**Hand-over note: bedside cabinet for a hotel group**

The customer runs traditional country hotels and is refitting its bedrooms. It wants a bedside cabinet with one drawer above a cupboard with a door, 600 a year, called off in batches.

**Room and looks**
- Each cabinet stands against the wall in a 700 mm wide space beside the bed, no more than 550 mm deep including handles. The top must be 580 to 750 mm above the floor.
- It must look at home beside the existing brown-stained oak beds, which have moulded edges. No hinges or fixings may show from the front, the sides or above.
- Guests pass it in the dark, so the front corners must not be sharp.
- Rooms are heated in winter and damp in summer, and floors are mopped. Nothing may split or bind. Gaps round the drawer and the door stay under 4 mm.

**Use**
- The top holds a lamp and glasses, and sometimes a person leans or sits on it: 400 N.
- The drawer takes 8 kg of things up to 55 mm tall. It opens at least 250 mm and cannot fall out by accident.
- The cupboard takes two rows of books up to 190 mm tall, 15 kg a row. The door opens at least 85 degrees.
- Either handle opens with 30 N or less, and both drawer and door stay shut by themselves.

**Rough handling**
- Someone will press down on an open drawer or door. With either one open, the drawer loaded, 150 N down on its handle must neither tip the free-standing cabinet nor break anything.
- With the cabinet held, the drawer's handle and end stop must take a 200 N pull.
- The hotels will also fix each cabinet to the wall, so it needs a place for one 5 mm screw.

**Delivery**
- It arrives assembled, and two porters carry it upstairs: 35 kg at most.

**Design reasoning**

**What tips it, and what makes it move**

Two things in this brief will shape the cabinet more than the 400 N on the top. One is the 150 N pressed down on an open drawer or door, which wants weight and a footing far forward, while the porters want no more than 35 kg. The other is the change from heated winter to damp summer. I reckon oak moves about 1.5 % across its grain over the year and hardly at all along it.

I start with the footing. Corner posts could run down to the floor as legs. A glide under the middle of a 40 mm front post would then touch the floor about 12 mm behind the case front. A plinth that stands 24 mm proud of the case lets me put the front glides near its nose, touching 19.5 mm in front of the case, so the tipping edge comes 31 mm forward. With the loaded drawer out, I estimate that the plinth version takes about 170 N on the knob before it tips. The legs would lose (275 + 80) N × 0.031 m = 11 Nm and tip at about 120 N. The plinth wins, and its moulded edge suits the beds.

**The case**

For the sides, solid oak would match best, but a 384 mm wide board moves 384 × 1.5 % = 5.8 mm, and glued between posts it would split. I use 18 mm oak-veneered plywood, with tongues glued into grooves in solid oak posts. The posts are 42 × 40 mm, the front ones rounded to 20 mm radius at the outer corner. That leaves an opening 468 mm wide.

Upwards, the case has a 15 mm bottom rail, a 446 mm door opening, a 15 mm rail, a 98 mm drawer opening and a 20 mm top rail: 594 mm. With 3 mm glides, a 43 mm plinth and a 20 mm top, the height is 660 mm. The case is 552 × 464 mm. The glides also keep the wood off a wet floor.

Five rails tie the posts together, each on two 6 × 30 mm dowels an end. The three at the front are oak; the two hidden at the back are beech. A 15 mm plywood floor is dowelled to the sides and biscuited to the bottom rail. A 6 mm plywood back, screwed into rebates, holds the case square.

**A top that may move**

The top is solid oak, since its moulded edge would cut through any veneer. It overhangs 24 mm at the front and sides, with 44 mm corner radii concentric with the posts. If only a 200 mm strip carried 400 N across the 516 mm between the sides, the stress would be 400 × 516/4 ÷ (200 × 20²/6) = 3.9 MPa, which is low for oak, as it breaks at about 90 MPa.

Six screws hold it from below through beech cleats. The middle pair fixes it at mid depth. The others sit 160 mm in front and behind, where the top moves 160 × 1.5 % = 2.4 mm over the year. Their 12 mm slots give a 4.2 mm screw 3.9 mm each way.

**Drawer**

Wooden runners would swell and drag with the seasons and need a separate stop. I choose bought side-mounted ball slides, 400 mm long with 300 mm travel, an end stop and a 20 N detent. They need 12.7 to 13.5 mm a side; a box 441.8 mm wide leaves (468 − 441.8)/2 = 13.1 mm. Beech bearers 24 mm thick bring the sides flush with the posts, so that the slides have a flat seat.

The box is 12 mm beech with half-blind dovetails, glued round a 6 mm plywood bottom. The tails lock against a pull on the knob, where a butt joint would rely on glue in end grain. The knob's M4 screw passes through both the oak front and the box wall, and its 12 mm washer over a 7 mm hole presses on the beech with 200 N ÷ 75 mm² = 2.7 MPa. Four more screws in 7 mm holes let the front shift 1.4 mm each way, so it can be set to an even gap. Inside, the box is 64 mm deep.

**Door**

Butt hinges would show their knuckles. Cup hinges for an inset door stay hidden and can be adjusted. Their plates sit 58 mm behind the case front, beyond the 40 mm post, so a beech block behind the post carries each one. The hinges are 320 mm apart. With 150 N on the open door's knob, 0.47 m from the plates, and about 4.5 Nm from the door's own weight, each sees (70.5 + 4.5) ÷ 0.32 = 234 N against a rated 250 N pull.

The door is a mitred oak frame, 38 × 20 mm in section, round a 6 mm veneered plywood panel that can be glued in and so stiffens it. A 20 N magnetic catch holds the door shut and is also its stop. The knobs are turned brass.

Behind the door, a 15 mm plywood shelf with an oak lipping rests on four 5 mm pins. At the middle of its three heights it leaves 213 mm below and 217 mm above.

**Making 600 a year**

No moulds or dies pay at this number. Posts, rails and frame members are sawn and planed, then routed and bored, so their grooves and rebates run straight through. The top is glued from strips into an oversize panel, then trimmed and moulded as one piece. The front and side plinth pieces are moulded singly and mitred, with two 10 mm dowels in each mitre to keep the profiles in line; the joints are sanded flush after gluing. Plywood parts are cut from veneered sheet. Slides, hinges, catch, glides, wall bracket, dowels, biscuits and screws are bought. One 4 × 35 mm screw serves cleats, bearers, hinge blocks and plinth, with counterbores to set its bite where the wood is thick.

**Order of assembly**

The hinge blocks are screwed to the left post. Each side is then glued to its posts and gets its cleat and bearer. The floor, with its two lower rails, and the other rails go into one side frame, and the second closes the case. The wall bracket is fitted, and the back goes on while the glue is wet, to square the case. Once the glue has set, the case, the plinth, the top, the shelf, the door with its panel and the drawer front are sanded and stained, each by itself, before slides, glides, hinges and knobs go on; the beech inside stays unstained. The drawer's plywood bottom is therefore stained before the box is glued round it, with its rim left bare for the glue. The glued plinth is screwed on from below, then the top through the cleats. Slide channels, shelf pins and shelf follow; the shelf goes in tilted through the door opening. The finished drawer runs in, and the door clips on last.

**Check against the brief**

- Space: met. 600 mm wide, 492 mm deep over the knobs, top at 660 mm.
- Looks and corners: met, except that the stain is still to be matched to the beds. Hinges and screws are out of sight from the front, sides and above; the front corners are rounded.
- Gaps: met by estimate. They are set at 2.5 mm. The drawer front, 93 mm across the grain, moves most: half its yearly movement, 0.7 mm, all at one edge makes 3.2 mm. The same swelling leaves 1.8 mm, so nothing binds. Nothing should split either: the top can slide and the wide glued panels are plywood. The glides hold the wood 3 mm off a mopped floor.
- Top, 400 N: met by the sum above. Below it, a side plinth between its glides sees about 400 × 447/4 ÷ (50 × 43²/6) = 2.9 MPa, with a counterbore taken off its width.
- Drawer: met. 300 mm travel with a stop, 64 mm inside, slides rated 35 kg a pair for 8 kg.
- Books: met for height, with 213 mm at the tighter row. A 15 kg row puts about 150 × 516/8 ÷ (370 × 15²/6) = 0.7 MPa on the shelf or the floor, where plywood breaks at 30 or more; sag over years is to be tested.
- Door angle: met, about 95 degrees.
- Opening force and staying shut: 20 N at both knobs by the ratings of detent and magnet, if the slides' 20 N is for the pair; to be tested.
- Tipping at 150 N: met by estimate, narrowly. With light timber, the open door takes about 153 N even with the drawer empty, and the open, loaded drawer about 170 N. Loaded as the brief has it, the shut drawer adds 80 × 0.24 ÷ 0.39 = 49 N at the door's knob, so the open drawer governs. To be tested.
- Strength at 150 N: the door's hinges see 234 N of their rated 250 N pull, and half the downward load each besides; to be tested. The drawer's slides miss. The knob load, the contents and the drawer's own weight of about 25 N put 150 × 0.34 + 80 × 0.10 + 25 × 0.16 = 63 Nm on them, while 35 kg spread in the open drawer makes only 343 × 0.10 = 34 Nm. Before release, the 35 kg pair in the model that follows must give way to one rated for 70 kg, or 687 × 0.10 = 69 Nm, with the same detent and the same 300 mm travel, as more would tip the cabinet sooner; the box must fit it. A test must then show that the new pair survives.
- 200 N pull: the knob's fixing is sound, with 2.7 MPa under its washer where beech takes about 7 across the grain; the slides' stop is to be tested.
- Wall fixing: met. A steel angle under the upper rear rail takes the 5 mm screw, driven with the drawer out.
- Delivery: met, assembled and about 30 kg.

Some weak spots remain. With drawer and door both open, about 120 N on the door's knob tips the cabinet, so the wall screw is a necessity. The hotels will fix each cabinet to the wall, and must be told to do so before a guest uses it. The dowels of the top and bottom rails sit close to the ends of the posts; the floor's dowels and the screwed back share their load. There is no dust panel between drawer and cupboard.

design.py (build123d, millimetres) builds the pieces and their assembly, and ends with product, the parts list, where each made piece names the folder of its shop programs. Its other words: bodies: what moves as one, the first standing still; joins: how the copies of a body hold; joints: a tree, each at 0 in the pose drawn; holds_by: the pair that keeps a setting, or hand, or load; stops: copies that meet at the end of a range; loops: pins that close a linkage; order: each copy with the way it comes from, and how far; show: about six seconds of the product at work; carries: the load of its use; yearly: how many are made in a year; spec: the ratings, loads, sizes and flows of such a product; turn: leaves its place by turning. Part 1 of 2:

FILE: design.py
"""Oak bedside cabinet: a drawer over a cupboard, with a moulded top and plinth."""
from build123d import *


# Case; its heights count from the top of the plinth. Square edges are broken by sanding
CASE_W, CASE_D = 552, 464
POST_W, POST_D, POST_R = 42, 40, 20  # the front posts are as deep as the rear ones
RAIL_H, TOP_RAIL_H = 15, 20
DOOR_OPENING, DRAWER_OPENING = 446, 98
GAP, EASE = 2.5, 1.5  # door and drawer front: gap all round, edge radius
FRONT_T = 20
SIDE_T, FLOOR_T, THIN_T = 18, 15, 6  # plywood
GROOVE_W, GROOVE_D, TONGUE, FIT = 6, 6, 10, 0.2
PANEL_GROOVE = THIN_T + 0.4  # takes plywood at its thickest
BACK_LAP, PLAY = 16, 0.5  # rebate for the back; room round a panel's edge
OPENING = CASE_W - 2 * POST_W
MID_RAIL_Z = RAIL_H + DOOR_OPENING
CASE_H = MID_RAIL_Z + RAIL_H + DRAWER_OPENING + TOP_RAIL_H
SPAN, INSIDE_X, PACKING = CASE_D - 2 * POST_D, CASE_W / 2 - SIDE_T, POST_W - SIDE_T
REAR_RAIL_D, BATTEN_L = POST_D - THIN_T, SPAN - 2 * PLAY
FRONT_RAIL_Z = (RAIL_H / 2, MID_RAIL_Z + RAIL_H / 2, CASE_H - TOP_RAIL_H / 2)
REAR_RAIL_Z = (CASE_H - RAIL_H) / 2  # from mid height

# Top and plinth
OVERHANG = 24
CORNER_R = POST_R + OVERHANG
OGEE_W, OGEE_H, OGEE_R, UNDER_R = 13, 12, 9, 2
TOP_T, PLINTH_H, GLIDE_H = 20, 43, 3
PLINTH_W, REAR_PLINTH_W = 60, 70
GLIDE_D, NAIL_D, NAIL_L, NAIL_HEAD, FRONT_GLIDE, REAR_GLIDE = 20, 2, 15, 0.6, (245, -11), (270, 436)
HALF_W, BASE = CASE_W / 2 + OVERHANG, GLIDE_H + PLINTH_H
INNER_X, INNER_Y = HALF_W - PLINTH_W, PLINTH_W - OVERHANG

# Door, drawer front and knobs
FRONT_W, DOOR_H, DRAWER_H = OPENING - 2 * GAP, DOOR_OPENING - 2 * GAP, DRAWER_OPENING - 2 * GAP
DOOR_Z, DRAWER_Z = RAIL_H + DOOR_OPENING / 2, MID_RAIL_Z + RAIL_H + DRAWER_OPENING / 2
FRAME_W, RECESS = 38, 5
KNOB_L, KNOB_NECK_L = 28, 4.5
KNOB_HEAD, KNOB_FOOT = ((17, -30), (4, -115), (9, 55)), (5, 75)  # arcs: radius, turn
KNOB_THREAD, KNOB_TAP, KNOB_DRILL_D, KNOB_DRILL_L = 4, 12, 3.3, 15  # M4

# Side-mounted ball slide, 12.7 wide, whose sprung screw tabs suit a room of 12.7 to 13.5; drawer box
SLIDE_L, SLIDE_H, SLIDE_W, SLIDE_T, STROKE, SLIDE_Y = 400, 35, 12.7, 1.2, 300, 22
CHANNEL_W, RUNNER_H, SLIDE_STOP, SLIDE_HOLES, RUNNER_PILOT_L = 10, 23, (7.5, 3, 10), (-160, 0, 160), 9
SLIDE_ROOM, TAB_L, TAB_H, CHANNEL_SLOT = 13.1, 24, 10, 7
BOX_W, BOX_L, BOX_H, WALL = OPENING - 2 * SLIDE_ROOM, 400, 80, 12
BOX_Y, BOX_GROOVE = FRONT_T + BOX_L / 2, 5
TAIL_W, TAIL_L, TAIL_T, TAIL_ANGLE, TAIL_Z = 14, 8, 4.5, 76, (-27, 0, 27)  # half-blind dovetails; TAIL_T is the straight part
FRONT_SCREWS, FLOAT_D, FRONT_WASHER_T = [(x, z) for x in (-170, 170) for z in (0, 22)], 7, 1.6

# Four-bar cup hinge for an inset door: 26 cup, screws at 38 / 8, plate on the 32 system; the pair as far apart as the mitres allow
CUP_D, CUP_DEPTH, CUP_EDGE, CUP_SCREWS, CUP_OFFSET = 26, 11.5, 16.5, (-19, 19), 8
CUP_T, FLANGE_L, FLANGE_W, POCKET_L, POCKET_W, POCKET_R = 1, 48, 11, 22, 13.6, 2
PLATE_Y, PLATE_T, PLATE_W, PLATE_H, PLATE_SCREWS, HINGE_Z = 58, 3, 16, 44, (-16, 16), (-160, 160)
PLATE_RAIL = (8, 26, 10)  # the arm slides onto it and clips home
ARM_W, ARM_OUTLINE = 13.2, ((0, 46), (23, 38), (26, 18), (29, 18), (29, 21), (35, 40), (12, 76), (0, 76))  # from the post's inner corner
LONG_LINK, SHORT_LINK = ((26.5, 35), (13, 19.5), 1.5, 2), ((27.5, 18), (16, 13.5), 4.3, 3)  # arm pin, cup pin, bow, depth
PIN_D, PIN_PLAY, COLLAR_D, EYE_D, LINK_W = 2, 0.06, 3, 3.5, 10
DOOR_SWING, LINK_SWING = 96, 30.5  # the long link swings against the door, and stops on the cup's rim
SWING = DOOR_SWING + LINK_SWING

# Magnetic catch and its strike
CATCH_Z, CATCH_Y, CATCH_SCREWS = 60, 30, (-22, 22)
CATCH_W, CATCH_D, CATCH_H, CATCH_FOOT_T, CATCH_FOOT_H = 18, 16, 32, 2, 54
STRIKE_W, STRIKE_T, STRIKE_EDGE, STRIKE_SCREWS = 14, 1.5, 10, (-10, 10)

# Anti-tip bracket; its 5 mm wall screw is driven through the back with the drawer out
BRACKET_W, BRACKET_L, BRACKET_T, BRACKET_SCREWS, WALL_SCREW_DROP = 60, 28, 2, (-20, 20), 15

# Inner fittings and fixings
CLEAT_W, CLEAT_T, BEARER_H, BATTEN_SCREWS = 60, 18, 50, (-120, 40, 120)
TOP_SCREW_X, TOP_SCREWS, SLOT_L = 210, (-160, 0, 160), 12
WASHER_D, WASHER_BORE, WASHER_T, KNOB_SCREW_HEAD = 9, 4.3, 0.8, 3.1
WIDE_WASHER_D, WIDE_WASHER_T, WAVE_T = 12, 1, 0.5  # a wave washer keeps each knob tight as the wood shrinks
BLOCK_D, BLOCK_H, BLOCK_SCREWS = 36, 80, (-28, 28)
SHELF_PIN_D, SHELF_PIN_L, SHELF_Y, SHELF_Z = 5, 16, (-172, 172), (198, 230, 262)  # 5 holes on the 32 system
SHELF_GAP, NOTCH_R, LIPPING, SEAT_W, SEAT_H = 2, 5, 10, 6, 4
SHELF_W, NOTCH_X, NOTCH_Y = 2 * INSIDE_X - SHELF_GAP, OPENING / 2 - SHELF_GAP, SPAN / 2 - SHELF_GAP
SHELF_LEVEL = SHELF_Z[1] + (SHELF_PIN_D - FIT / 2) / 2 - SEAT_H
DOWEL_D, DOWEL_L, FLOOR_DOWELS = 6, 30, (-150, 0, 150)
MITRE_DOWEL_D, MITRE_DOWEL_L, MITRE_DOWELS, MITRE_DOWEL_Z = 10, 40, (12, 30), 19
BIG_BISCUIT, SMALL_BISCUIT, BISCUIT_T = (47, 15, 100), (30, 13, 50), 4  # no. 0 and FF: length, width, cutter
BISCUIT_Z, FRAME_BISCUIT, FLOOR_BISCUITS = (12, 26), 18, (-180, 0, 180)
BACK_POST_SCREWS, BACK_RAIL_SCREWS = (-230, 0, 230), (-80, 80)
RAIL_SCREWS, SIDE_SCREWS = (-150, 150), (-110, 110)
CASE_SCREW_L, BITE, LONG_BITE, COUNTERBORE_D = 35, 12, 19, 10  # one screw serves the whole case: counterbores set its bite
PILOT = {2: 1.5, 3: 2.1, 3.5: 2.5, 4: 2.8}  # drills by screw size
CLEAR = {3: 3.4, 3.5: 4, 4: 4.5, 5: 5.5}
PILOT_L, SHORT_PILOT_L, LONG_PILOT_L, DOWEL_HOLE = 15, 12.5, 20, DOWEL_L / 2 + 1

X, Y, Z = Vector(1, 0, 0), Vector(0, 1, 0), Vector(0, 0, 1)
MIN, MID, MAX = Align.MIN, Align.CENTER, Align.MAX
LEFT, RIGHT = HANDS = (-1, 1)


def facing(points, way):
    """Places for holes and screws that go in along `way`."""
    return [Plane(Vector(p), z_dir=-way).location for p in points]


def bore(points, way, d, depth):
    with Locations(*facing(points, way)):
        Cylinder(d / 2, depth, align=(MID, MID, MAX), mode=Mode.SUBTRACT)


def countersink(points, way, screw, depth):
    with Locations(*facing(points, way)):
        CounterSinkHole(CLEAR[screw] / 2, screw, depth, 90)


def seats(points, way, thickness, bite):
    """Where the heads lie of case screws that go `bite` into the next piece."""
    return [Vector(p) + way * (thickness + bite - CASE_SCREW_L) for p in points]


def counterbore(points, way, thickness, bite):
    bore(points, way, COUNTERBORE_D, thickness + bite - CASE_SCREW_L)
    countersink(seats(points, way, thickness, bite), way, 4, thickness)


def cut(corner, *size, align=MIN):
    with Locations(corner):
        Box(*size, align=align, mode=Mode.SUBTRACT)


def slot_centre(biscuit):
    """How far outside the joint's face the biscuit cutter's axis stays."""
    return biscuit[2] / 2 - biscuit[1] / 2 - PLAY


def biscuit_slots(places, biscuit, side):
    """A place has x along the joint; the cutter comes from its +y (side 1) or -y."""
    with Locations(*places), Locations((0, side * slot_centre(biscuit))):
        Cylinder(biscuit[2] / 2, BISCUIT_T, mode=Mode.SUBTRACT)


def dowel_y(depth):
    return depth / 4, 3 * depth / 4


# ---- Top and plinth
def ogee():
    """Cove and round, in (distance out from the edge, height from the upper face)."""
    turn = (-OGEE_W / 2, -OGEE_H / 2)
    return [RadiusArc((-OGEE_W, 0), turn, -OGEE_R), RadiusArc(turn, (0, -OGEE_H), OGEE_R)]


def moulded_slab(height):
    with BuildPart() as slab:
        with BuildSketch() as plan:
            with Locations((0, -OVERHANG)):
                Rectangle(2 * HALF_W, CASE_D + OVERHANG, align=(MID, MIN))
            fillet(plan.vertices().group_by(Axis.Y)[0], CORNER_R)
        extrude(amount=height)
        path = Wire(plan.edges().sort_by(Axis.Y)[:-1])
        fillet(slab.faces().sort_by(Axis.Z)[0].edges().sort_by(Axis.Y)[:-1], UNDER_R)
        with BuildSketch(Plane((HALF_W, CASE_D, height), x_dir=X, z_dir=-Y)):
            with BuildLine():
                ogee()
                Polyline((0, -OGEE_H), (1, -OGEE_H), (1, 1), (-OGEE_W, 1), (-OGEE_W, 0))
            make_face()
        sweep(path=path, mode=Mode.SUBTRACT)
    return slab.part


TOP_FIXINGS = [(s * TOP_SCREW_X, CASE_D / 2 + y) for s in HANDS for y in TOP_SCREWS]


def make_top():
    """Oak strips joined edge to edge into an oversize panel, then trimmed and moulded as one; drawn without its glue lines"""
    with BuildPart() as top:
        add(moulded_slab(TOP_T))
        bore(TOP_FIXINGS, Z, PILOT[4], PILOT_L)
    return top.part


def mitre_joint(s):
    """Two dowels keep the mouldings in line across each mitre."""
    return [(s * (INNER_X + out), INNER_Y - out, MITRE_DOWEL_Z) for out in MITRE_DOWELS]


def butt_joint(s):
    return [Location((s * INNER_X, CASE_D - REAR_PLINTH_W / 2, z), -90 * s) for z in BISCUIT_Z]


FRONT_FIXINGS = [(x, POST_D / 2) for x in RAIL_SCREWS]
REAR_FIXINGS = [(x, CASE_D - POST_D + REAR_RAIL_D / 2) for x in RAIL_SCREWS]
GLIDES = [(s * x, y) for x, y in (FRONT_GLIDE, REAR_GLIDE) for s in HANDS]
SIDE_FIXINGS = [(s * (INSIDE_X + SIDE_T / 2), CASE_D / 2 + y) for s in HANDS for y in SIDE_SCREWS]


def make_front_plinth():
    with BuildPart() as plinth:
        add(moulded_slab(PLINTH_H))
        with BuildSketch():
            Polygon((-HALF_W, -OVERHANG), (HALF_W, -OVERHANG), (INNER_X, INNER_Y), (-INNER_X, INNER_Y), align=None)
        extrude(amount=PLINTH_H, mode=Mode.INTERSECT)
        for s in HANDS:
            bore(mitre_joint(s), -s * X - Y, MITRE_DOWEL_D, MITRE_DOWEL_L / 2 + 1)
        counterbore(FRONT_FIXINGS, Z, PLINTH_H, BITE)
        bore(GLIDES[:2], Z, PILOT[NAIL_D], NAIL_L)
    return plinth.part


def make_right_plinth():
    with BuildPart() as plinth:
        add(moulded_slab(PLINTH_H))
        with BuildSketch():
            Polygon((HALF_W, -OVERHANG), (HALF_W, CASE_D), (INNER_X, CASE_D), (INNER_X, INNER_Y), align=None)
        extrude(amount=PLINTH_H, mode=Mode.INTERSECT)
        bore(mitre_joint(RIGHT), X + Y, MITRE_DOWEL_D, MITRE_DOWEL_L / 2 + 1)
        biscuit_slots(butt_joint(RIGHT), BIG_BISCUIT, -1)
        counterbore(SIDE_FIXINGS[2:], Z, PLINTH_H, LONG_BITE)
        bore([REAR_GLIDE], Z, PILOT[NAIL_D], NAIL_L)
    return plinth.part


def make_left_plinth():
    return mirror(make_right_plinth(), Plane.YZ)


def make_rear_plinth():
    with BuildPart() as rail:
        with Locations((0, CASE_D)):
            Box(2 * INNER_X, REAR_PLINTH_W, PLINTH_H, align=(MID, MAX, MIN))
        biscuit_slots(butt_joint(LEFT) + butt_joint(RIGHT), BIG_BISCUIT, 1)
        counterbore(REAR_FIXINGS, Z, PLINTH_H, BITE)
    return rail.part


# ---- Case
GROOVE_X = POST_W - SIDE_T / 2


def front_post(s):
    with BuildPart() as post:
        with BuildSketch() as plan:
            with Locations((s * POST_W / 2, POST_D / 2)):
                Rectangle(POST_W, POST_D)
            fillet(plan.vertices().sort_by_distance((s * POST_W, 0, 0))[0], POST_R)
        extrude(amount=CASE_H)
        cut((s * GROOVE_X, POST_D), GROOVE_W, TONGUE + PLAY, CASE_H, align=(MID, MAX, MIN))
        bore([(0, y, z) for y in dowel_y(POST_D) for z in FRONT_RAIL_Z], s * X, DOWEL_D, DOWEL_HOLE)
    return post.part


def make_left_post():  # takes the hinge blocks
    with BuildPart() as post:
        add(front_post(LEFT))
        bore([(-PACKING / 2, POST_D, DOOR_Z + h + z) for h in HINGE_Z for z in BLOCK_SCREWS], -Y, PILOT[4], LONG_PILOT_L)
    return post.part


def make_right_post():  # takes the catch
    with BuildPart() as post:
        add(front_post(RIGHT))
        bore([(0, CATCH_Y, DOOR_Z + CATCH_Z + z) for z in CATCH_SCREWS], X, PILOT[3], PILOT_L)
    return post.part


def make_rear_post():
    with BuildPart() as post:
        Box(POST_W, POST_D, CASE_H, align=(MIN, MIN, MID))
        cut((GROOVE_X, 0), GROOVE_W, TONGUE + PLAY, CASE_H, align=(MID, MIN, MID))
        cut((0, REAR_RAIL_D), BACK_LAP, THIN_T, CASE_H, align=(MIN, MIN, MID))
        bore([(0, y, s * REAR_RAIL_Z) for y in dowel_y(REAR_RAIL_D) for s in HANDS], X, DOWEL_D, DOWEL_HOLE)
        bore([(BACK_LAP / 2, REAR_RAIL_D, z) for z in BACK_POST_SCREWS], -Y, PILOT[3], PILOT_L)
    return post.part


def make_side():
    """Oak-veneered; x runs from the inner face outward."""
    with BuildPart() as side:
        Box(SIDE_T, SPAN, CASE_H, align=(MIN, MID, MIN))
        with Locations((SIDE_T / 2, 0)):
            Box(GROOVE_W - FIT, SPAN + 2 * TONGUE, CASE_H, align=(MID, MID, MIN))
        bore([(0, y, FLOOR_T / 2) for y in FLOOR_DOWELS], X, DOWEL_D, BITE + 1)
        bore([(SIDE_T / 2, y) for y in SIDE_SCREWS], Z, PILOT[4], LONG_PILOT_L)
        bore([(0, y, z) for y in BATTEN_SCREWS for z in (DRAWER_Z, CASE_H - CLEAT_T / 2)], X, PILOT[4], PILOT_L)
        bore([(0, y, z) for y in SHELF_Y for z in SHELF_Z], X, SHELF_PIN_D, SHELF_PIN_L / 2)
    return side.part


def rail(depth, height):
    with BuildPart() as bar:
        Box(OPENING, depth, height, align=(MID, MIN, MID))
        for s in HANDS:
            bore([(s * OPENING / 2, y) for y in dowel_y(depth)], -s * X, DOWEL_D, DOWEL_HOLE)
    return bar.part


def make_top_rail():
    return rail(POST_D, TOP_RAIL_H)


def make_mid_rail():
    return rail(POST_D, RAIL_H)


def floor_joint(y):
    return [Pos(x, y) for x in FLOOR_BISCUITS]


def make_bottom_rail():
    with BuildPart() as bar:
        add(rail(POST_D, RAIL_H))
        bore([(x, y, -RAIL_H / 2) for x, y in FRONT_FIXINGS], Z, PILOT[4], SHORT_PILOT_L)
        biscuit_slots(floor_joint(POST_D), BIG_BISCUIT, 1)
    return bar.part


def rear_rail(screws, screw):
    with BuildPart() as bar:
        add(rail(REAR_RAIL_D, RAIL_H))
        bore([(x, REAR_RAIL_D) for x in BACK_RAIL_SCREWS], -Y, PILOT[3], PILOT_L)
        bore([(x, REAR_RAIL_D / 2, -RAIL_H / 2) for x in screws], Z, PILOT[screw], SHORT_PILOT_L)
    return bar.part


def make_rear_rail():  # takes the plinth's screws
    return rear_rail(RAIL_SCREWS, 4)


def make_upper_rear_rail():  # takes the anti-tip bracket
    return rear_rail(BRACKET_SCREWS, 3.5)


def board(*size):
    with BuildPart() as panel:
        Box(*size)
    return panel.part


def make_floor():  # dowelled to the sides and biscuited to the bottom rail; its rear edge lies on the plinth
    with BuildPart() as floor:
        Box(2 * INSIDE_X, SPAN, FLOOR_T)
        for s in HANDS:
            bore([(s * INSIDE_X, y) for y in FLOOR_DOWELS], -s * X, DOWEL_D, DOWEL_L - BITE + 1)
        biscuit_slots(floor_joint(-SPAN / 2), BIG_BISCUIT, -1)
    return floor.part


BACK_SCREWS = [(s * (OPENING + BACK_LAP) / 2, z) for s in HANDS for z in BACK_POST_SCREWS]
BACK_SCREWS += [(x, s * REAR_RAIL_Z) for s in HANDS for x in BACK_RAIL_SCREWS]


def make_back():
    with BuildPart() as back:
        Box(OPENING + 2 * (BACK_LAP - PLAY), THIN_T, CASE_H - 2 * PLAY, align=(MID, MAX, MID))
        countersink([(x, 0, z) for x, z in BACK_SCREWS], -Y, 3, THIN_T)
        bore([(0, 0, CASE_H / 2 - RAIL_H - WALL_SCREW_DROP)], -Y, CLEAR[5], THIN_T)
    return back.part


CLEAT_FIXINGS = [(-CLEAT_W, y) for y in BATTEN_SCREWS]
BLOCK_FIXINGS = [(-PACKING / 2, BLOCK_D, z) for z in BLOCK_SCREWS]


def make_cleat():  # the top is fixed at mid depth and moves in the slots
    x = TOP_SCREW_X - INSIDE_X
    with BuildPart() as cleat:
        Box(CLEAT_W, BATTEN_L, CLEAT_T, align=(MAX, MID, MID))
        with BuildSketch():
            with Locations(*[(x, y) for y in TOP_SCREWS if y]):
                SlotOverall(SLOT_L, CLEAR[4], rotation=90)
            with Locations((x, 0)):
                Circle(CLEAR[4] / 2)
        extrude(amount=CLEAT_T, both=True, mode=Mode.SUBTRACT)
        counterbore(CLEAT_FIXINGS, X, CLEAT_W, BITE)
    return cleat.part


def make_bearer():
    with BuildPart() as bearer:
        Box(PACKING, BATTEN_L, BEARER_H, align=(MAX, MID, MID))
        countersink([(-PACKING, y) for y in BATTEN_SCREWS], X, 4, PACKING)
        bore([(-PACKING, y) for y in SLIDE_HOLES], X, PILOT[3.5], LONG_PILOT_L)
    return bearer.part


def make_hinge_block():
    with BuildPart() as block:
        Box(PACKING, BLOCK_D, BLOCK_H, align=(MAX, MIN, MID))
        counterbore(BLOCK_FIXINGS, -Y, BLOCK_D, LONG_BITE)
        bore([(0, PLATE_Y - POST_D, z) for z in PLATE_SCREWS], -X, PILOT[3.5], LONG_PILOT_L)
    return block.part


def make_shelf():  # notched round the rear posts; seats underneath keep the pins in their holes
    with BuildPart() as shelf:
        with BuildSketch() as plan:
            with Locations((0, NOTCH_Y)):
                Rectangle(SHELF_W, 2 * NOTCH_Y - LIPPING, align=(MID, MAX))
                Rectangle(2 * NOTCH_X, REAR_RAIL_D, align=(MID, MIN))
            fillet(plan.vertices().group_by(Axis.Y)[1].sort_by(Axis.X)[1:3], NOTCH_R)
        extrude(amount=FLOOR_T)
        with BuildSketch():
            with Locations(*[(s * SHELF_W / 2, y) for s in HANDS for y in SHELF_Y]):
                SlotCenterToCenter(2 * SEAT_W, SEAT_W)
        extrude(amount=SEAT_H, mode=Mode.SUBTRACT)
    return shelf.part


def make_shelf_lipping():
    return board(SHELF_W, LIPPING, FLOOR_T)


# ---- Drawer
SHOULDER = BOX_L / 2 - WALL
BOTTOM_Z = TAIL_Z[0]  # the groove runs out in the lowest tail

def make_drawer_side():  # x runs from the inner face outward; the tails' round backs seat in their sockets
    with BuildPart() as side:
        with BuildSketch(Plane.XZ.offset(-SHOULDER - TAIL_L)):
            with Locations(*[(WALL, z) for z in TAIL_Z]):
                SlotCenterToCenter(2 * TAIL_T, TAIL_W - FIT)
        extrude(amount=TAIL_L, taper=90 - TAIL_ANGLE)
        mirror(about=Plane.XZ)
        split(bisect_by=Plane.YZ.offset(WALL), keep=Keep.BOTTOM)
        Box(WALL, 2 * SHOULDER, BOX_H, align=(MIN, MID, MID))
        cut((0, 0, BOTTOM_Z), BOX_GROOVE, BOX_L, PANEL_GROOVE, align=(MIN, MID, MID))
        bore([(WALL, y) for y in SLIDE_HOLES], -X, PILOT[3.5], RUNNER_PILOT_L)
    return side.part

def make_drawer_back():  # y runs from the inner face outward
    with BuildPart() as wall:
        Box(BOX_W, WALL, BOX_H, align=(MID, MIN, MID))
        with BuildSketch(Plane.XZ.offset(-TAIL_L)):
            with Locations(*[(s * BOX_W / 2, z) for s in HANDS for z in TAIL_Z]):
                SlotCenterToCenter(2 * TAIL_T, TAIL_W)
        extrude(amount=TAIL_L, taper=90 - TAIL_ANGLE, mode=Mode.SUBTRACT)
        cut((0, 0, BOTTOM_Z), BOX_W, BOX_GROOVE, PANEL_GROOVE, align=(MID, MIN, MID))
    return wall.part


def make_drawer_subfront():  # wide holes let the front be set to an even gap
    with BuildPart() as wall:
        add(make_drawer_back())
        bore([(x, 0, z) for x, z in [(0, 0), *FRONT_SCREWS]], Y, FLOAT_D, WALL)
    return wall.part


def make_drawer_bottom():
    lap = BOX_GROOVE - PLAY
    return board(BOX_W - 2 * (WALL - lap), BOX_L - 2 * (WALL - lap), THIN_T)


def make_drawer_front():
    with BuildPart() as front:
        Box(FRONT_W, FRONT_T, DRAWER_H, align=(MID, MIN, MID))
        fillet(front.faces().sort_by(Axis.Y)[0].edges(), EASE)
        bore([(x, FRONT_T, z) for x, z in FRONT_SCREWS], -Y, PILOT[4], PILOT_L)
        bore([(0, FRONT_T, 0)], -Y, CLEAR[4], FRONT_T)
    return front.part


# ---- Door; a frame member lies along x, its outer edge on y = 0 and its face on z = 0
def frame_joint(length, s):
    return Location((s * (length / 2 - FRAME_BISCUIT), FRAME_BISCUIT, -FRONT_T / 2), -45 * s)


def frame_member(length):
    with BuildPart() as member:
        with BuildSketch(Plane.YZ) as section:
            Rectangle(FRAME_W, FRONT_T, align=(MIN, MAX))
            fillet(section.vertices().sort_by_distance((0, 0, 0))[0], EASE)
            with Locations((FRAME_W, -RECESS)):
                Rectangle(GROOVE_D, PANEL_GROOVE, align=MAX, mode=Mode.SUBTRACT)
        extrude(amount=length / 2, both=True)
        for s in HANDS:
            split(bisect_by=Plane((s * length / 2, 0), z_dir=(-s, -1, 0)))
        biscuit_slots([frame_joint(length, s) for s in HANDS], SMALL_BISCUIT, 1)
    return member.part


def make_door_rail():
    return frame_member(FRONT_W)


def make_hinge_stile():  # cup bores and pilots
    with BuildPart() as stile:
        add(frame_member(DOOR_H))
        bore([(h, CUP_EDGE, -FRONT_T) for h in HINGE_Z], Z, CUP_D, CUP_DEPTH)
        bore([(h + x, CUP_EDGE + CUP_OFFSET, -FRONT_T) for h in HINGE_Z for x in CUP_SCREWS], Z, PILOT[3.5], PILOT_L)
    return stile.part


def make_knob_stile():
    with BuildPart() as stile:
        add(frame_member(DOOR_H))
        bore([(0, FRAME_W / 2, -FRONT_T)], Z, CLEAR[4], FRONT_T)
        bore([(CATCH_Z + x, STRIKE_EDGE, -FRONT_T) for x in STRIKE_SCREWS], Z, PILOT[3], PILOT_L)
    return stile.part


def make_door_panel():  # oak-veneered
    border = 2 * (FRAME_W - GROOVE_D + PLAY)
    return board(FRONT_W - border, THIN_T, DOOR_H - border)


def knob_outline():
    """From the crown to the foot, in (radius, height)."""
    with BuildLine() as outline:
        at, way = (0, KNOB_L), X
        for radius, turn in KNOB_HEAD:
            arc = JernArc(at, way, radius, turn)
            at, way = arc @ 1, arc % 1
        neck = Line(at, at + KNOB_NECK_L * way)
        flare = JernArc(neck @ 1, way, *KNOB_FOOT)
        Line(flare @ 1, ((flare @ 1).X, 0))
    return outline.line


def make_knob():
    with BuildPart() as knob:
        with BuildSketch(Plane.XZ):
            with BuildLine():
                foot = add(knob_outline()).vertices().sort_by(Axis.Y)[0]
                Polyline(tuple(foot), (0, 0), (0, KNOB_L))
            make_face()
        revolve(axis=Axis.Z)
        bore([(0, 0, 0)], Z, KNOB_THREAD, KNOB_TAP)
        bore([(0, 0, 0)], Z, KNOB_DRILL_D, KNOB_DRILL_L)
    return knob.part


# ---- Bought parts
def make_screw(d, length, pan=False):
    with BuildPart() as screw:
        with BuildSketch(Plane.XZ):
            head = [(d / 2, 0), (0.95 * d, 0), (0.95 * d, d / 2), (0.6 * d, 0.8 * d), (0, 0.8 * d)] if pan else [(d / 2, -d / 2), (d, 0), (0, 0)]
            Polygon((0, -length), (0.1 * d, -length), (d / 2, d - length), *head, align=None)
        revolve(axis=Axis.Z)
    return screw.part


def make_knob_screw(length):
    with BuildPart() as screw:
        Cylinder(KNOB_THREAD, KNOB_SCREW_HEAD, align=(MID, MID, MIN))
        Cylinder(KNOB_THREAD / 2, length, align=(MID, MID, MAX))
    return screw.part


def make_round(d, length):
    with BuildPart() as piece:
        Cylinder(d / 2, length, align=(MID, MID, MAX))
    return piece.part


def make_glide_nail():
    with BuildPart() as nail:
        with Locations((0, 0, -NAIL_HEAD)):
            Cylinder(NAIL_D / 2, NAIL_L + NAIL_HEAD, align=(MID, MID, MIN))
            Cylinder(2 * NAIL_D, NAIL_HEAD, align=(MID, MID, MAX))
    return nail.part


def make_glide():
    with BuildPart() as glide:
        Cylinder(GLIDE_D / 2, GLIDE_H, align=(MID, MID, MAX))
        fillet(glide.edges().sort_by(Axis.Z)[0], EASE)
        add(make_glide_nail(), mode=Mode.SUBTRACT)
    return glide.part


def make_wall_bracket():
    with BuildPart() as bracket:
        Box(BRACKET_W, BRACKET_L, BRACKET_L, align=(MID, MAX, MAX))
        cut((0, -BRACKET_T, -BRACKET_T), BRACKET_W, BRACKET_L, BRACKET_L, align=(MID, MAX, MAX))
        for edge, radius in zip(bracket.edges().filter_by(Axis.X).sort_by_distance((0, 0, 0)), (2 * BRACKET_T, BRACKET_T)):
            fillet(edge, radius)
        bore([(x, -REAR_RAIL_D / 2) for x in BRACKET_SCREWS], -Z, CLEAR[3.5], BRACKET_T)
        bore([(0, 0, -WALL_SCREW_DROP)], -Y, CLEAR[5], BRACKET_T)
    return bracket.part


def make_washer(d, thickness):
    with BuildPart() as washer:
        Cylinder(d / 2, thickness, align=(MID, MID, MIN))
        Hole(WASHER_BORE / 2)
    return washer.part


def make_biscuit(length, width):
    with BuildPart() as biscuit:
        with BuildSketch():
            with BuildLine():
                for s in HANDS:
                    ThreePointArc((-length / 2, 0), (0, s * width / 2), (length / 2, 0))
            make_face()
        extrude(amount=(BISCUIT_T - FIT / 2) / 2, both=True)
    return biscuit.part


def make_slide_channel():
    with BuildPart() as channel:
        Box(CHANNEL_W, SLIDE_L, SLIDE_H, align=(MIN, MIN, MID))
        cut((SLIDE_T, 0), CHANNEL_W - 2 * SLIDE_T, SLIDE_L - SLIDE_T, SLIDE_H - 2 * SLIDE_T, align=(MIN, MIN, MID))
        cut((SLIDE_T, 0), CHANNEL_W, SLIDE_L - SLIDE_T, RUNNER_H + 1, align=(MIN, MIN, MID))
        Box(*SLIDE_STOP, align=(MIN, MIN, MID))
        with BuildSketch(Plane.YZ):  # slots, to set the drawer's front flush
            with Locations(*[(CASE_D / 2 - SLIDE_Y + y, 0) for y in SLIDE_HOLES]):
                SlotOverall(CHANNEL_SLOT, CLEAR[3.5])
        extrude(amount=SLIDE_T, mode=Mode.SUBTRACT)
    return channel.part


def make_slide_runner():
    with BuildPart() as runner:
        with Locations((SLIDE_T + FIT / 2, 0)):
            Box(SLIDE_W - SLIDE_T - FIT / 2, SLIDE_L - SLIDE_T, RUNNER_H, align=(MIN, MIN, MID))
            Box(CHANNEL_W - 2 * SLIDE_T - FIT, SLIDE_L - SLIDE_T, SLIDE_H - 2 * SLIDE_T - FIT, align=(MIN, MIN, MID))  # ball cages
        cut((0, 0), SLIDE_W - SLIDE_T, SLIDE_L, RUNNER_H - 2 * SLIDE_T, align=(MIN, MIN, MID))
        with Locations((SLIDE_W, STROKE + SLIDE_STOP[1])):
            Box(*SLIDE_STOP, align=(MAX, MIN, MID))  # meets the channel's stop at the end of the stroke
        tabs = [(SLIDE_ROOM, BOX_Y - SLIDE_Y + y) for y in SLIDE_HOLES]
        with Locations(*tabs):
            Box(SLIDE_T, TAB_L, TAB_H, align=(MAX, MID, MID))
        bore(tabs, -X, CLEAR[3.5], 2 * SLIDE_T)
    return runner.part


def make_hinge_arm():
    with BuildPart() as arm:
        with BuildSketch():
            Polygon(*ARM_OUTLINE, align=None)
            with Locations(SHORT_LINK[0]):
                Circle(EYE_D / 2)
        extrude(amount=ARM_W / 2, both=True)
        cut((0, 0), FRAME_W, LONG_LINK[0][1] + EYE_D, LINK_W + FIT, align=(MIN, MIN, MID))
        with Locations(LONG_LINK[0], SHORT_LINK[0]):
            Cylinder(PIN_D / 2, LINK_W + 1)
        for x, _, z in ((PLATE_T, PLATE_W, PLATE_H), PLATE_RAIL):
            cut((0, PLATE_Y - PLATE_W / 2), x, PLATE_Y, z, align=(MIN, MIN, MID))
    return arm.part


def make_hinge_plate():
    with BuildPart() as plate:
        with Locations((0, PLATE_Y - PLATE_W / 2)):
            Box(PLATE_T, PLATE_W, PLATE_H, align=(MIN, MIN, MID))
            Box(*PLATE_RAIL, align=(MIN, MIN, MID))
        bore([(0, PLATE_Y, z) for z in PLATE_SCREWS], X, CLEAR[3.5], PLATE_T)
    return plate.part


def make_hinge_link(arm_pin, cup_pin, bow, depth):
    with BuildPart() as link:
        with BuildSketch():
            with BuildLine(mode=Mode.PRIVATE) as spine:
                SagittaArc(arm_pin, cup_pin, bow)
            SlotArc(spine.edge(), depth)
            with Locations(arm_pin, cup_pin):
                Circle(EYE_D / 2)
                Circle((PIN_D + PIN_PLAY) / 2, mode=Mode.SUBTRACT)
        extrude(amount=LINK_W / 2, both=True)
    return link.part


def make_hinge_cup():
    x = GAP + CUP_EDGE
    with BuildPart() as cup:
        with Locations(*facing([(x, FRONT_T)], -Y)):
            Cylinder((CUP_D - FIT) / 2, CUP_DEPTH - FIT, align=(MID, MID, MAX))
        with BuildSketch(Plane.XZ.offset(-FRONT_T)):
            with Locations((x + CUP_OFFSET, 0)):
                SlotOverall(FLANGE_L, FLANGE_W, rotation=90)
        extrude(amount=-CUP_T)
        with BuildSketch(Plane.XZ.offset(CUP_DEPTH - CUP_T - FRONT_T)):
            with Locations((x, 0)):
                RectangleRounded(POCKET_L, POCKET_W, POCKET_R)
        extrude(amount=-CUP_D, mode=Mode.SUBTRACT)
        with Locations(LONG_LINK[1], SHORT_LINK[1]):
            Cylinder(COLLAR_D / 2, POCKET_W + 2 * CUP_T)
            Cylinder(COLLAR_D / 2, LINK_W + FIT, mode=Mode.SUBTRACT)
            Cylinder(PIN_D / 2, POCKET_W)
        bore([(x + CUP_OFFSET, FRONT_T, z) for z in CUP_SCREWS], Y, CLEAR[3.5], CUP_T)
    return cup.part


def make_catch():
    with BuildPart() as catch:
        with Locations((0, FRONT_T + STRIKE_T)):
            Box(CATCH_W, CATCH_D, CATCH_H, align=(MAX, MIN, MID))
            Box(CATCH_FOOT_T, CATCH_D, CATCH_FOOT_H, align=(MAX, MIN, MID))
        bore([(0, CATCH_Y, z) for z in CATCH_SCREWS], -X, CLEAR[3], CATCH_FOOT_T)
    return catch.part


def make_strike():
    with BuildPart() as strike:
        Box(STRIKE_W, STRIKE_T, CATCH_H, align=(MID, MIN, MID))
        countersink([(0, STRIKE_T, z) for z in STRIKE_SCREWS], -Y, 3, STRIKE_T)
    return strike.part


if __name__ == "__main__":
    plinth, case, top = Pos(0, 0, GLIDE_H), Pos(0, 0, BASE), Pos(0, 0, BASE + CASE_H)
    door, drawer = case * Pos(0, 0, DOOR_Z), case * Pos(0, 0, DRAWER_Z)
    wall = {s: case * Pos(s * INSIDE_X, CASE_D / 2) * Rot(0, 0, 90 - 90 * s) for s in HANDS}
    cleats = [wall[s] * Pos(0, 0, CASE_H - CLEAT_T / 2) for s in HANDS]
    bearers = [wall[s] * Pos(0, 0, DRAWER_Z) for s in HANDS]
    rear = case * Pos(0, CASE_D - POST_D, CASE_H / 2)
    back = case * Pos(0, CASE_D, CASE_H / 2)
    rails = [(case * Pos(0, 0, z), POST_D) for z in FRONT_RAIL_Z] + [(rear * Pos(0, 0, s * REAR_RAIL_Z), REAR_RAIL_D) for s in HANDS]
    hinges = [door * Pos(-OPENING / 2, 0, z) for z in HINGE_Z]
    slides = [drawer * Pos(s * OPENING / 2, SLIDE_Y) * Rot(0, 90 + 90 * s, 0) for s in HANDS]
    blocks = [at * Pos(0, POST_D) for at in hinges]
    bracket = back * Pos(0, -THIN_T, CASE_H / 2 - RAIL_H)
    box = drawer * Pos(0, BOX_Y)
    shelf = case * Pos(0, CASE_D / 2, SHELF_LEVEL)
    frame = [door * Rot(90, 0, 0) * Rot(0, 0, 90 * i) * Pos(0, -(FRONT_W if i % 2 else DOOR_H) / 2) for i in range(4)]
    catch = door * Pos(OPENING / 2, 0, CATCH_Z)
    strike = catch * Pos(-GAP - STRIKE_EDGE, FRONT_T)
    door_knob = door * Pos((FRONT_W - FRAME_W) / 2, 0)
    knob_seats = [at * Rot(-90, 0, 0) for at in (drawer * Pos(0, FRONT_T + WALL), door_knob * Pos(0, FRONT_T))]
    front_seats = [drawer * p for p in facing([(x, FRONT_T + WALL, z) for x, z in FRONT_SCREWS], -Y)]
    top_seats = [top * p for p in facing([(x, y, -CLEAT_T) for x, y in TOP_FIXINGS], Z)]
    plinth_seats = seats(FRONT_FIXINGS + REAR_FIXINGS, Z, PLINTH_H, BITE) + seats(SIDE_FIXINGS, Z, PLINTH_H, LONG_BITE)
    screw35, screw20, screw16 = make_screw(4, CASE_SCREW_L), make_screw(3, 20), make_screw(3, 16)
    pan9, pan13, pan16, pan25, pan32 = (make_screw(d, n, pan=True) for d, n in ((3.5, 9.5), (3.5, 13), (3.5, 16), (4.2, 25), (4.2, 32)))
    mitre_dowel = make_round(MITRE_DOWEL_D - FIT / 2, MITRE_DOWEL_L)
    dowel, pin = make_round(DOWEL_D - FIT / 2, DOWEL_L), make_round(SHELF_PIN_D - FIT / 2, SHELF_PIN_L)
    biscuit0, biscuit_ff = make_biscuit(*BIG_BISCUIT[:2]), make_biscuit(*SMALL_BISCUIT[:2])

    assembly = Compound(children=[
        case * Pos(-OPENING / 2, 0) * make_left_post(),  # Left post-1
        case * Pos(OPENING / 2, 0) * make_right_post(),  # Right post-1
        *[rear * Pos(s * OPENING / 2, 0) * Rot(0, 90 - 90 * s, 0) * make_rear_post() for s in HANDS],  # Rear post
        *[wall[s] * make_side() for s in HANDS],  # Side
        rails[0][0] * make_bottom_rail(),  # Bottom rail-1
        rails[1][0] * make_mid_rail(),  # Mid rail-1
        rails[2][0] * make_top_rail(),  # Top rail-1
        rails[3][0] * make_rear_rail(),  # Rear rail-1
        rails[4][0] * make_upper_rear_rail(),  # Upper rear rail-1
        *[at * p * dowel for s in HANDS for at, d in rails for p in facing([((s * OPENING - DOWEL_L) / 2, y) for y in dowel_y(d)], X)],  # Dowel
        case * Pos(0, CASE_D / 2, FLOOR_T / 2) * make_floor(),  # Floor-1
        *[wall[s] * p * dowel for s in HANDS for p in facing([(BITE, y, FLOOR_T / 2) for y in FLOOR_DOWELS], -X)],  # Floor dowel
        *[rails[0][0] * p * biscuit0 for p in floor_joint(POST_D)],  # Floor biscuit
        *[at * make_cleat() for at in cleats],  # Cleat
        *[at * p * screw35 for at in cleats for p in facing(seats(CLEAT_FIXINGS, X, CLEAT_W, BITE), X)],  # Cleat screw
        *[at * make_bearer() for at in bearers],  # Bearer
        *[at * p * screw35 for at in bearers for p in facing([(-PACKING, y) for y in BATTEN_SCREWS], X)],  # Bearer screw
        *[at * make_hinge_block() for at in blocks],  # Hinge block
        *[at * p * screw35 for at in blocks for p in facing(seats(BLOCK_FIXINGS, -Y, BLOCK_D, LONG_BITE), -Y)],  # Block screw
        back * make_back(),  # Back-1
        *[back * p * screw20 for p in facing([(x, 0, z) for x, z in BACK_SCREWS], -Y)],  # Back screw
        bracket * make_wall_bracket(),  # Wall bracket-1
        *[bracket * p * pan13 for p in facing([(x, -REAR_RAIL_D / 2, -BRACKET_T) for x in BRACKET_SCREWS], Z)],  # Bracket screw
        top * make_top(),  # Top-1
        *[at * make_washer(WASHER_D, WASHER_T) for at in top_seats],  # Top washer
        *[at * Pos(0, 0, WASHER_T) * pan32 for at in top_seats],  # Top screw
        plinth * make_front_plinth(),  # Front plinth-1
        plinth * make_left_plinth(),  # Left plinth-1
        plinth * make_right_plinth(),  # Right plinth-1
        plinth * make_rear_plinth(),  # Rear plinth-1
        *[plinth * p * Pos(0, 0, MITRE_DOWEL_L / 2) * mitre_dowel for s in HANDS for p in facing(mitre_joint(s), s * X + Y)],  # Plinth dowel
        *[plinth * p * biscuit0 for s in HANDS for p in butt_joint(s)],  # Plinth biscuit
        *[plinth * p * screw35 for p in facing(plinth_seats, Z)],  # Plinth screw
        *[plinth * Pos(x, y) * make_glide() for x, y in GLIDES],  # Glide
        *[plinth * Pos(x, y) * make_glide_nail() for x, y in GLIDES],  # Glide nail
        *[wall[s] * p * pin for s in HANDS for p in facing([(SHELF_PIN_L / 2, y, SHELF_Z[1]) for y in SHELF_Y], -X)],  # Shelf pin
        shelf * make_shelf(),  # Shelf-1
        shelf * Pos(0, LIPPING / 2 - NOTCH_Y, FLOOR_T / 2) * make_shelf_lipping(),  # Shelf lipping-1
        *[at * make_slide_channel() for at in slides],  # Slide channel
        *[at * make_slide_runner() for at in slides],  # Slide runner

        *[at * p * pan16 for at in bearers for p in facing([(-PACKING - SLIDE_T, y) for y in SLIDE_HOLES], X)],  # Channel screw
        *[box * p * pan9 for s in HANDS for p in facing([(s * (OPENING / 2 - SLIDE_W + SLIDE_T), y) for y in SLIDE_HOLES], -s * X)],  # Runner screw
        *[box * Rot(0, 0, 90 - 90 * s) * Pos(BOX_W / 2 - WALL, 0) * make_drawer_side() for s in HANDS],  # Drawer side
        box * Pos(0, SHOULDER) * make_drawer_back(),  # Drawer back-1
        box * Rot(0, 0, 180) * Pos(0, SHOULDER) * make_drawer_subfront(),  # Drawer subfront-1

        box * Pos(0, 0, BOTTOM_Z - (PANEL_GROOVE - THIN_T) / 2) * make_drawer_bottom(),  # Drawer bottom-1
        drawer * make_drawer_front(),  # Drawer front-1
        *[at * make_washer(WIDE_WASHER_D, FRONT_WASHER_T) for at in front_seats],  # Front washer
        *[at * Pos(0, 0, FRONT_WASHER_T) * pan25 for at in front_seats],  # Front screw
        *[at * Rot(90, 0, 0) * make_knob() for at in (drawer, door_knob)],  # Knob
        *[at * make_washer(WIDE_WASHER_D, WIDE_WASHER_T) for at in knob_seats],  # Knob washer
        *[at * Pos(0, 0, WIDE_WASHER_T) * make_washer(WASHER_D, WAVE_T) for at in knob_seats],  # Spring washer
        knob_seats[0] * Pos(0, 0, WIDE_WASHER_T + WAVE_T) * make_knob_screw(40),  # Drawer knob screw-1
        knob_seats[1] * Pos(0, 0, WIDE_WASHER_T + WAVE_T) * make_knob_screw(30),  # Door knob screw-1
        *[at * make_door_rail() for at in frame[::2]],  # Door rail
        frame[1] * make_knob_stile(),  # Knob stile-1
        frame[3] * make_hinge_stile(),  # Hinge stile-1
        *[at * frame_joint(FRONT_W, s) * biscuit_ff for at in frame[::2] for s in HANDS],  # Door biscuit
        door * Pos(0, RECESS + THIN_T / 2) * make_door_panel(),  # Door panel-1
        *[at * make_hinge_plate() for at in hinges],  # Hinge plate
        *[at * make_hinge_arm() for at in hinges],  # Hinge arm
        *[at * make_hinge_link(*LONG_LINK) for at in hinges],  # Long link
        *[at * make_hinge_link(*SHORT_LINK) for at in hinges],  # Short link
        *[at * make_hinge_cup() for at in hinges],  # Hinge cup
        *[at * p * pan16 for at in hinges for p in facing([(PLATE_T, PLATE_Y, z) for z in PLATE_SCREWS], -X)],  # Plate screw
        *[at * p * pan16 for at in hinges for p in facing([(GAP + CUP_EDGE + CUP_OFFSET, FRONT_T + CUP_T, z) for z in CUP_SCREWS], -Y)],  # Cup screw
        catch * make_catch(),  # Catch-1
        *[catch * p * make_screw(2.9, 16, pan=True) for p in facing([(-CATCH_FOOT_T, CATCH_Y, z) for z in CATCH_SCREWS], X)],  # Catch screw
        strike * make_strike(),  # Strike-1
        *[strike * p * screw16 for p in facing([(0, STRIKE_T, z) for z in STRIKE_SCREWS], -Y)],  # Strike screw
    ])


def copies(name, first, last):
    return [f"{name}-{n}" for n in range(first, last + 1)]


def made(material, finish, *names):
    return {name: {"folder": name.lower().replace(" ", "_"), "material": material, "finish": finish} for name in names}


def put(names, way, travel=80):
    return {"put": [names] if isinstance(names, str) else names, "from": list(way), "travel": travel}


def glue(name, *others):
    return [[name, other, "glue"] for other in others]


def hinge_pin(point):
    return {"at": [point[0] - OPENING / 2, point[1], BASE + DOOR_Z + HINGE_Z[0]], "axis": [0, 0, -1]}


STAIN = "#9f7648 oak"
HINGE = {"bought": "clip-on concealed cup hinge 26 mm with its plate, inset door, 95 degrees, adjustable 2 mm three ways, 250 N pull", "material": "steel DC01", "finish": "nickel steel"}
SLIDE = {"bought": "ball-bearing drawer slide 400 x 35, 300 travel, 20 N hold-in detent, 35 kg a pair", "material": "steel DC01", "finish": "zinc steel"}
GLIDE = "furniture glide 20 x 3 with a closed face, moulded on a nail 2 x 15"
RAILS = ["Bottom rail-1", "Mid rail-1", "Top rail-1", "Rear rail-1", "Upper rear rail-1"]
POSTS = [3 * ["Left post-1"] + 2 * ["Rear post-1"], 3 * ["Right post-1"] + 2 * ["Rear post-2"]]
PLINTH_JOINTS = [(side, end) for end in ("Front plinth-1", "Rear plinth-1") for side in ("Left plinth-1", "Right plinth-1")]
MITRES = [("Door rail-1", "Hinge stile-1"), ("Door rail-1", "Knob stile-1"), ("Door rail-2", "Knob stile-1"), ("Door rail-2", "Hinge stile-1")]
BOX_ENDS = ["Drawer back-1", "Drawer subfront-1"]


def side_frame(s, n):
    return [put(f"Side-{n}", Y), put(f"Rear post-{n}", Y), put([f"Cleat-{n}", f"Bearer-{n}"], -s * X),
            put(copies("Cleat screw", 3 * n - 2, 3 * n) + copies("Bearer screw", 3 * n - 2, 3 * n), -s * X),
            put(copies("Dowel", 10 * n - 9, 10 * n) + copies("Floor dowel", 3 * n - 2, 3 * n), -s * X)]


def knob_steps(n, screw):
    return [put(f"Knob washer-{n}", Y), put(f"Spring washer-{n}", Y), put(screw, Y), put(f"Knob-{n}", -Y)]


product = {
    "name": "Oak bedside cabinet with drawer and door",
    "yearly": 600,
    "pieces": {
        **made("oak", STAIN, "Top", "Left post", "Right post", "Rear post", "Top rail", "Mid rail", "Bottom rail", "Front plinth", "Left plinth",
               "Right plinth", "Rear plinth", "Drawer front", "Door rail", "Hinge stile", "Knob stile", "Shelf lipping"),
        **made("plywood", STAIN, "Side", "Floor", "Back", "Shelf", "Door panel", "Drawer bottom"),  # oak-veneered on both faces
        **made("beech", "beech", "Rear rail", "Upper rear rail", "Cleat", "Bearer", "Hinge block", "Drawer side", "Drawer back", "Drawer subfront"),
        **made("brass C360", "#7d6648 brass", "Knob"),  # browned in a patina bath before the lacquer
        **{name: {"bought": size} for name, size in {
            "Cleat screw": "WOOD 4x35", "Bearer screw": "WOOD 4x35", "Block screw": "WOOD 4x35", "Plinth screw": "WOOD 4x35",
            "Back screw": "WOOD 3x20", "Strike screw": "WOOD 3x16",
            "Top screw": "TAPPING 4.2x32", "Front screw": "TAPPING 4.2x25", "Channel screw": "TAPPING 3.5x16", "Plate screw": "TAPPING 3.5x16",
            "Cup screw": "TAPPING 3.5x16", "Bracket screw": "TAPPING 3.5x13", "Runner screw": "TAPPING 3.5x9.5", "Catch screw": "TAPPING 2.9x16",
            "Drawer knob screw": "ISO7045 M4x40", "Door knob screw": "ISO7045 M4x30", "Top washer": "ISO7089 M4", "Spring washer": "DIN137 M4"}.items()},
        **{name: {"bought": kind, "material": "beech", "finish": "beech"} for name, kind in {
            "Dowel": "fluted beech dowel 6 x 30", "Floor dowel": "fluted beech dowel 6 x 30", "Plinth dowel": "fluted beech dowel 10 x 40",
            "Plinth biscuit": "beech biscuit no. 0", "Floor biscuit": "beech biscuit no. 0", "Door biscuit": "beech biscuit FF"}.items()},
        **{name: {"bought": kind, "material": "mild steel S235", "finish": "zinc steel"} for name, kind in {
            "Knob washer": "wide washer ISO 7093 M4", "Front washer": "thick washer DIN 7349 M4", "Glide nail": GLIDE,
            "Wall bracket": "anti-tip wall bracket 60 x 28 x 28 x 2"}.items()},
        "Glide": {"bought": GLIDE, "material": "PA6", "finish": "brown plastic"},
        "Shelf pin": {"bought": "shelf pin 5 x 16", "material": "mild steel S235", "finish": "nickel steel"},
        "Slide channel": SLIDE, "Slide runner": SLIDE,
        "Hinge plate": HINGE, "Hinge arm": HINGE, "Long link": HINGE, "Short link": HINGE, "Hinge cup": HINGE,  # clip and setting screws left out
        "Catch": {"bought": "magnetic door catch 20 N", "material": "ABS", "finish": "brown plastic"},
        "Strike": {"bought": "strike plate for magnetic catch", "material": "steel DC01", "finish": "zinc steel"},
    },
    "bodies": {
        "case": ["Left post-1"],
        "drawer": ["Drawer front-1", "Drawer bottom-1", *BOX_ENDS, *copies("Drawer side", 1, 2), *copies("Slide runner", 1, 2),
                   *copies("Runner screw", 1, 6), *copies("Front washer", 1, 4), *copies("Front screw", 1, 4),
                   "Knob-1", "Knob washer-1", "Spring washer-1", "Drawer knob screw-1"],
        "door": ["Hinge stile-1", "Knob stile-1", "Door panel-1", *copies("Door rail", 1, 2), *copies("Door biscuit", 1, 4), *copies("Hinge cup", 1, 2),
                 *copies("Cup screw", 1, 4), "Knob-2", "Knob washer-2", "Spring washer-2", "Door knob screw-1", "Strike-1", *copies("Strike screw", 1, 2)],
        # The like links of the two hinges are separate and move alike
        "long links": copies("Long link", 1, 2),
        "short links": copies("Short link", 1, 2),
    },
    "joins": [
        *glue("Side-1", "Left post-1", "Rear post-1", "Floor-1", "Cleat-1", "Bearer-1"),
        *glue("Side-2", "Right post-1", "Rear post-2", "Floor-1", "Cleat-2", "Bearer-2"),
        *glue("Floor-1", "Bottom rail-1", "Rear rail-1"),
        *[j for n in range(6) for j in glue(f"Floor dowel-{n + 1}", "Floor-1", f"Side-{n // 3 + 1}")],
        *[j for n in range(3) for j in glue(f"Floor biscuit-{n + 1}", "Floor-1", "Bottom rail-1")],
        *[j for n in range(20) for j in glue(f"Dowel-{n + 1}", RAILS[n % 10 // 2], POSTS[n // 10][n % 10 // 2])],
        *[j for n, key in enumerate(copies("Plinth dowel", 1, 4) + copies("Plinth biscuit", 1, 4)) for j in glue(key, *PLINTH_JOINTS[n // 2])],
        *[j for n in range(4) for j in glue(f"Door biscuit-{n + 1}", *MITRES[n])],
        *[[a, b, "glue"] for a, b in [*PLINTH_JOINTS, *MITRES, *zip(RAILS, POSTS[0]), *zip(RAILS, POSTS[1])]],
        *glue("Door panel-1", "Door rail-1", "Door rail-2", "Hinge stile-1", "Knob stile-1"),
        *glue("Drawer side-1", *BOX_ENDS), *glue("Drawer side-2", *BOX_ENDS),
        *glue("Drawer bottom-1", "Drawer side-1", "Drawer side-2", *BOX_ENDS),
        *glue("Shelf-1", "Shelf lipping-1"),
        *[[f"Glide nail-{n + 1}", f"{where} plinth-1", "press"] for n, where in enumerate(("Front", "Front", "Left", "Right"))],  # driven into tight pilots
        *[["Shelf-1", pin, "rests"] for pin in copies("Shelf pin", 1, 4)],
    ],
    "joints": [
        {"name": "drawer", "type": "slide", "on": "case", "moves": "drawer", "at": [0, 0, BASE + DRAWER_Z], "axis": [0, -1, 0], "range": [0, STROKE],
         "holds_by": ["Slide runner-1", "Slide channel-1"]},  # the slides' detents hold it shut
        {"name": "long links", "type": "hinge", "on": "case", "moves": "long links", **hinge_pin(LONG_LINK[0])},
        {"name": "short links", "type": "hinge", "on": "case", "moves": "short links", **hinge_pin(SHORT_LINK[0])},
        # The range is that of the door's pin on the long links: against the case the door opens DOOR_SWING
        {"name": "door", "type": "hinge", "on": "long links", "moves": "door", **hinge_pin(LONG_LINK[1]), "range": [0, SWING],
         "holds_by": ["Strike-1", "Catch-1"]},  # the magnet holds it shut; open, it stays by the hinges' friction
    ],
    "loops": [{"between": ["short links", "door"], **hinge_pin(SHORT_LINK[1])}],
    "stops": [
        {"joint": "drawer", "at": 0, "between": ["Slide runner-1", "Slide channel-1"]},
        {"joint": "drawer", "at": STROKE, "between": ["Slide runner-1", "Slide channel-1"]},
        {"joint": "door", "at": 0, "between": ["Strike-1", "Catch-1"]},
        {"joint": "door", "at": SWING, "between": ["Hinge cup-1", "Long link-1"]},
    ],
    "order": [
        {"put": ["Left post-1"]}, put(copies("Hinge block", 1, 2), Y), put(copies("Block screw", 1, 4), Y), *side_frame(LEFT, 1),
        {"group": "floor", "steps": [{"put": ["Floor-1"]}, put(copies("Floor biscuit", 1, 3), -Y), put("Bottom rail-1", -Y), put("Rear rail-1", Y)]},
        put("@floor", X), put(["Mid rail-1", "Top rail-1", "Upper rear rail-1"], X),
        {"group": "right side", "steps": [{"put": ["Right post-1"]}, *side_frame(RIGHT, 2)]}, put("@right side", X),
        put("Wall bracket-1", Y), put(copies("Bracket screw", 1, 2), -Z, 30),
        put("Back-1", Y), put(copies("Back screw", 1, 10), Y),  # the back squares the case while its glue is wet
        # The plinth's mitres are sanded flush after gluing
        {"group": "plinth", "steps": [
            {"put": ["Left plinth-1"]}, put(copies("Plinth dowel", 1, 2), X - Y), put(copies("Plinth biscuit", 1, 2), X),
            put("Front plinth-1", X - Y), put("Rear plinth-1", X), put(copies("Plinth dowel", 3, 4), X + Y), put(copies("Plinth biscuit", 3, 4), X),
            put("Right plinth-1", X + Y), put(copies("Glide", 1, 4) + copies("Glide nail", 1, 4), -Z)]},
        put("@plinth", -Z), put(copies("Plinth screw", 1, 8), -Z),
        put("Top-1", Z), put(copies("Top washer", 1, 6), -Z, 10), put(copies("Top screw", 1, 6), -Z, 40),
        put("Slide channel-1", X, 20), put("Slide channel-2", -X, 20), put(copies("Channel screw", 1, 3), X, 30), put(copies("Channel screw", 4, 6), -X, 30),
        {"put": copies("Shelf pin", 1, 2), "path": [[80, 0, 0], [0, -450, 0]]}, {"put": copies("Shelf pin", 3, 4), "path": [[-80, 0, 0], [0, -450, 0]]},
        {"group": "shelf", "steps": [{"put": ["Shelf-1"]}, put("Shelf lipping-1", -Y)]},
        {"put": ["@shelf"], "turn": {"at": [-SHELF_W / 2, 0, BASE + SHELF_LEVEL + FLOOR_T + 10], "axis": [0, -1, 0], "angle": 32},
         "path": [[30, 0, 0], [0, 0, -100], [0, -500, 0]]},
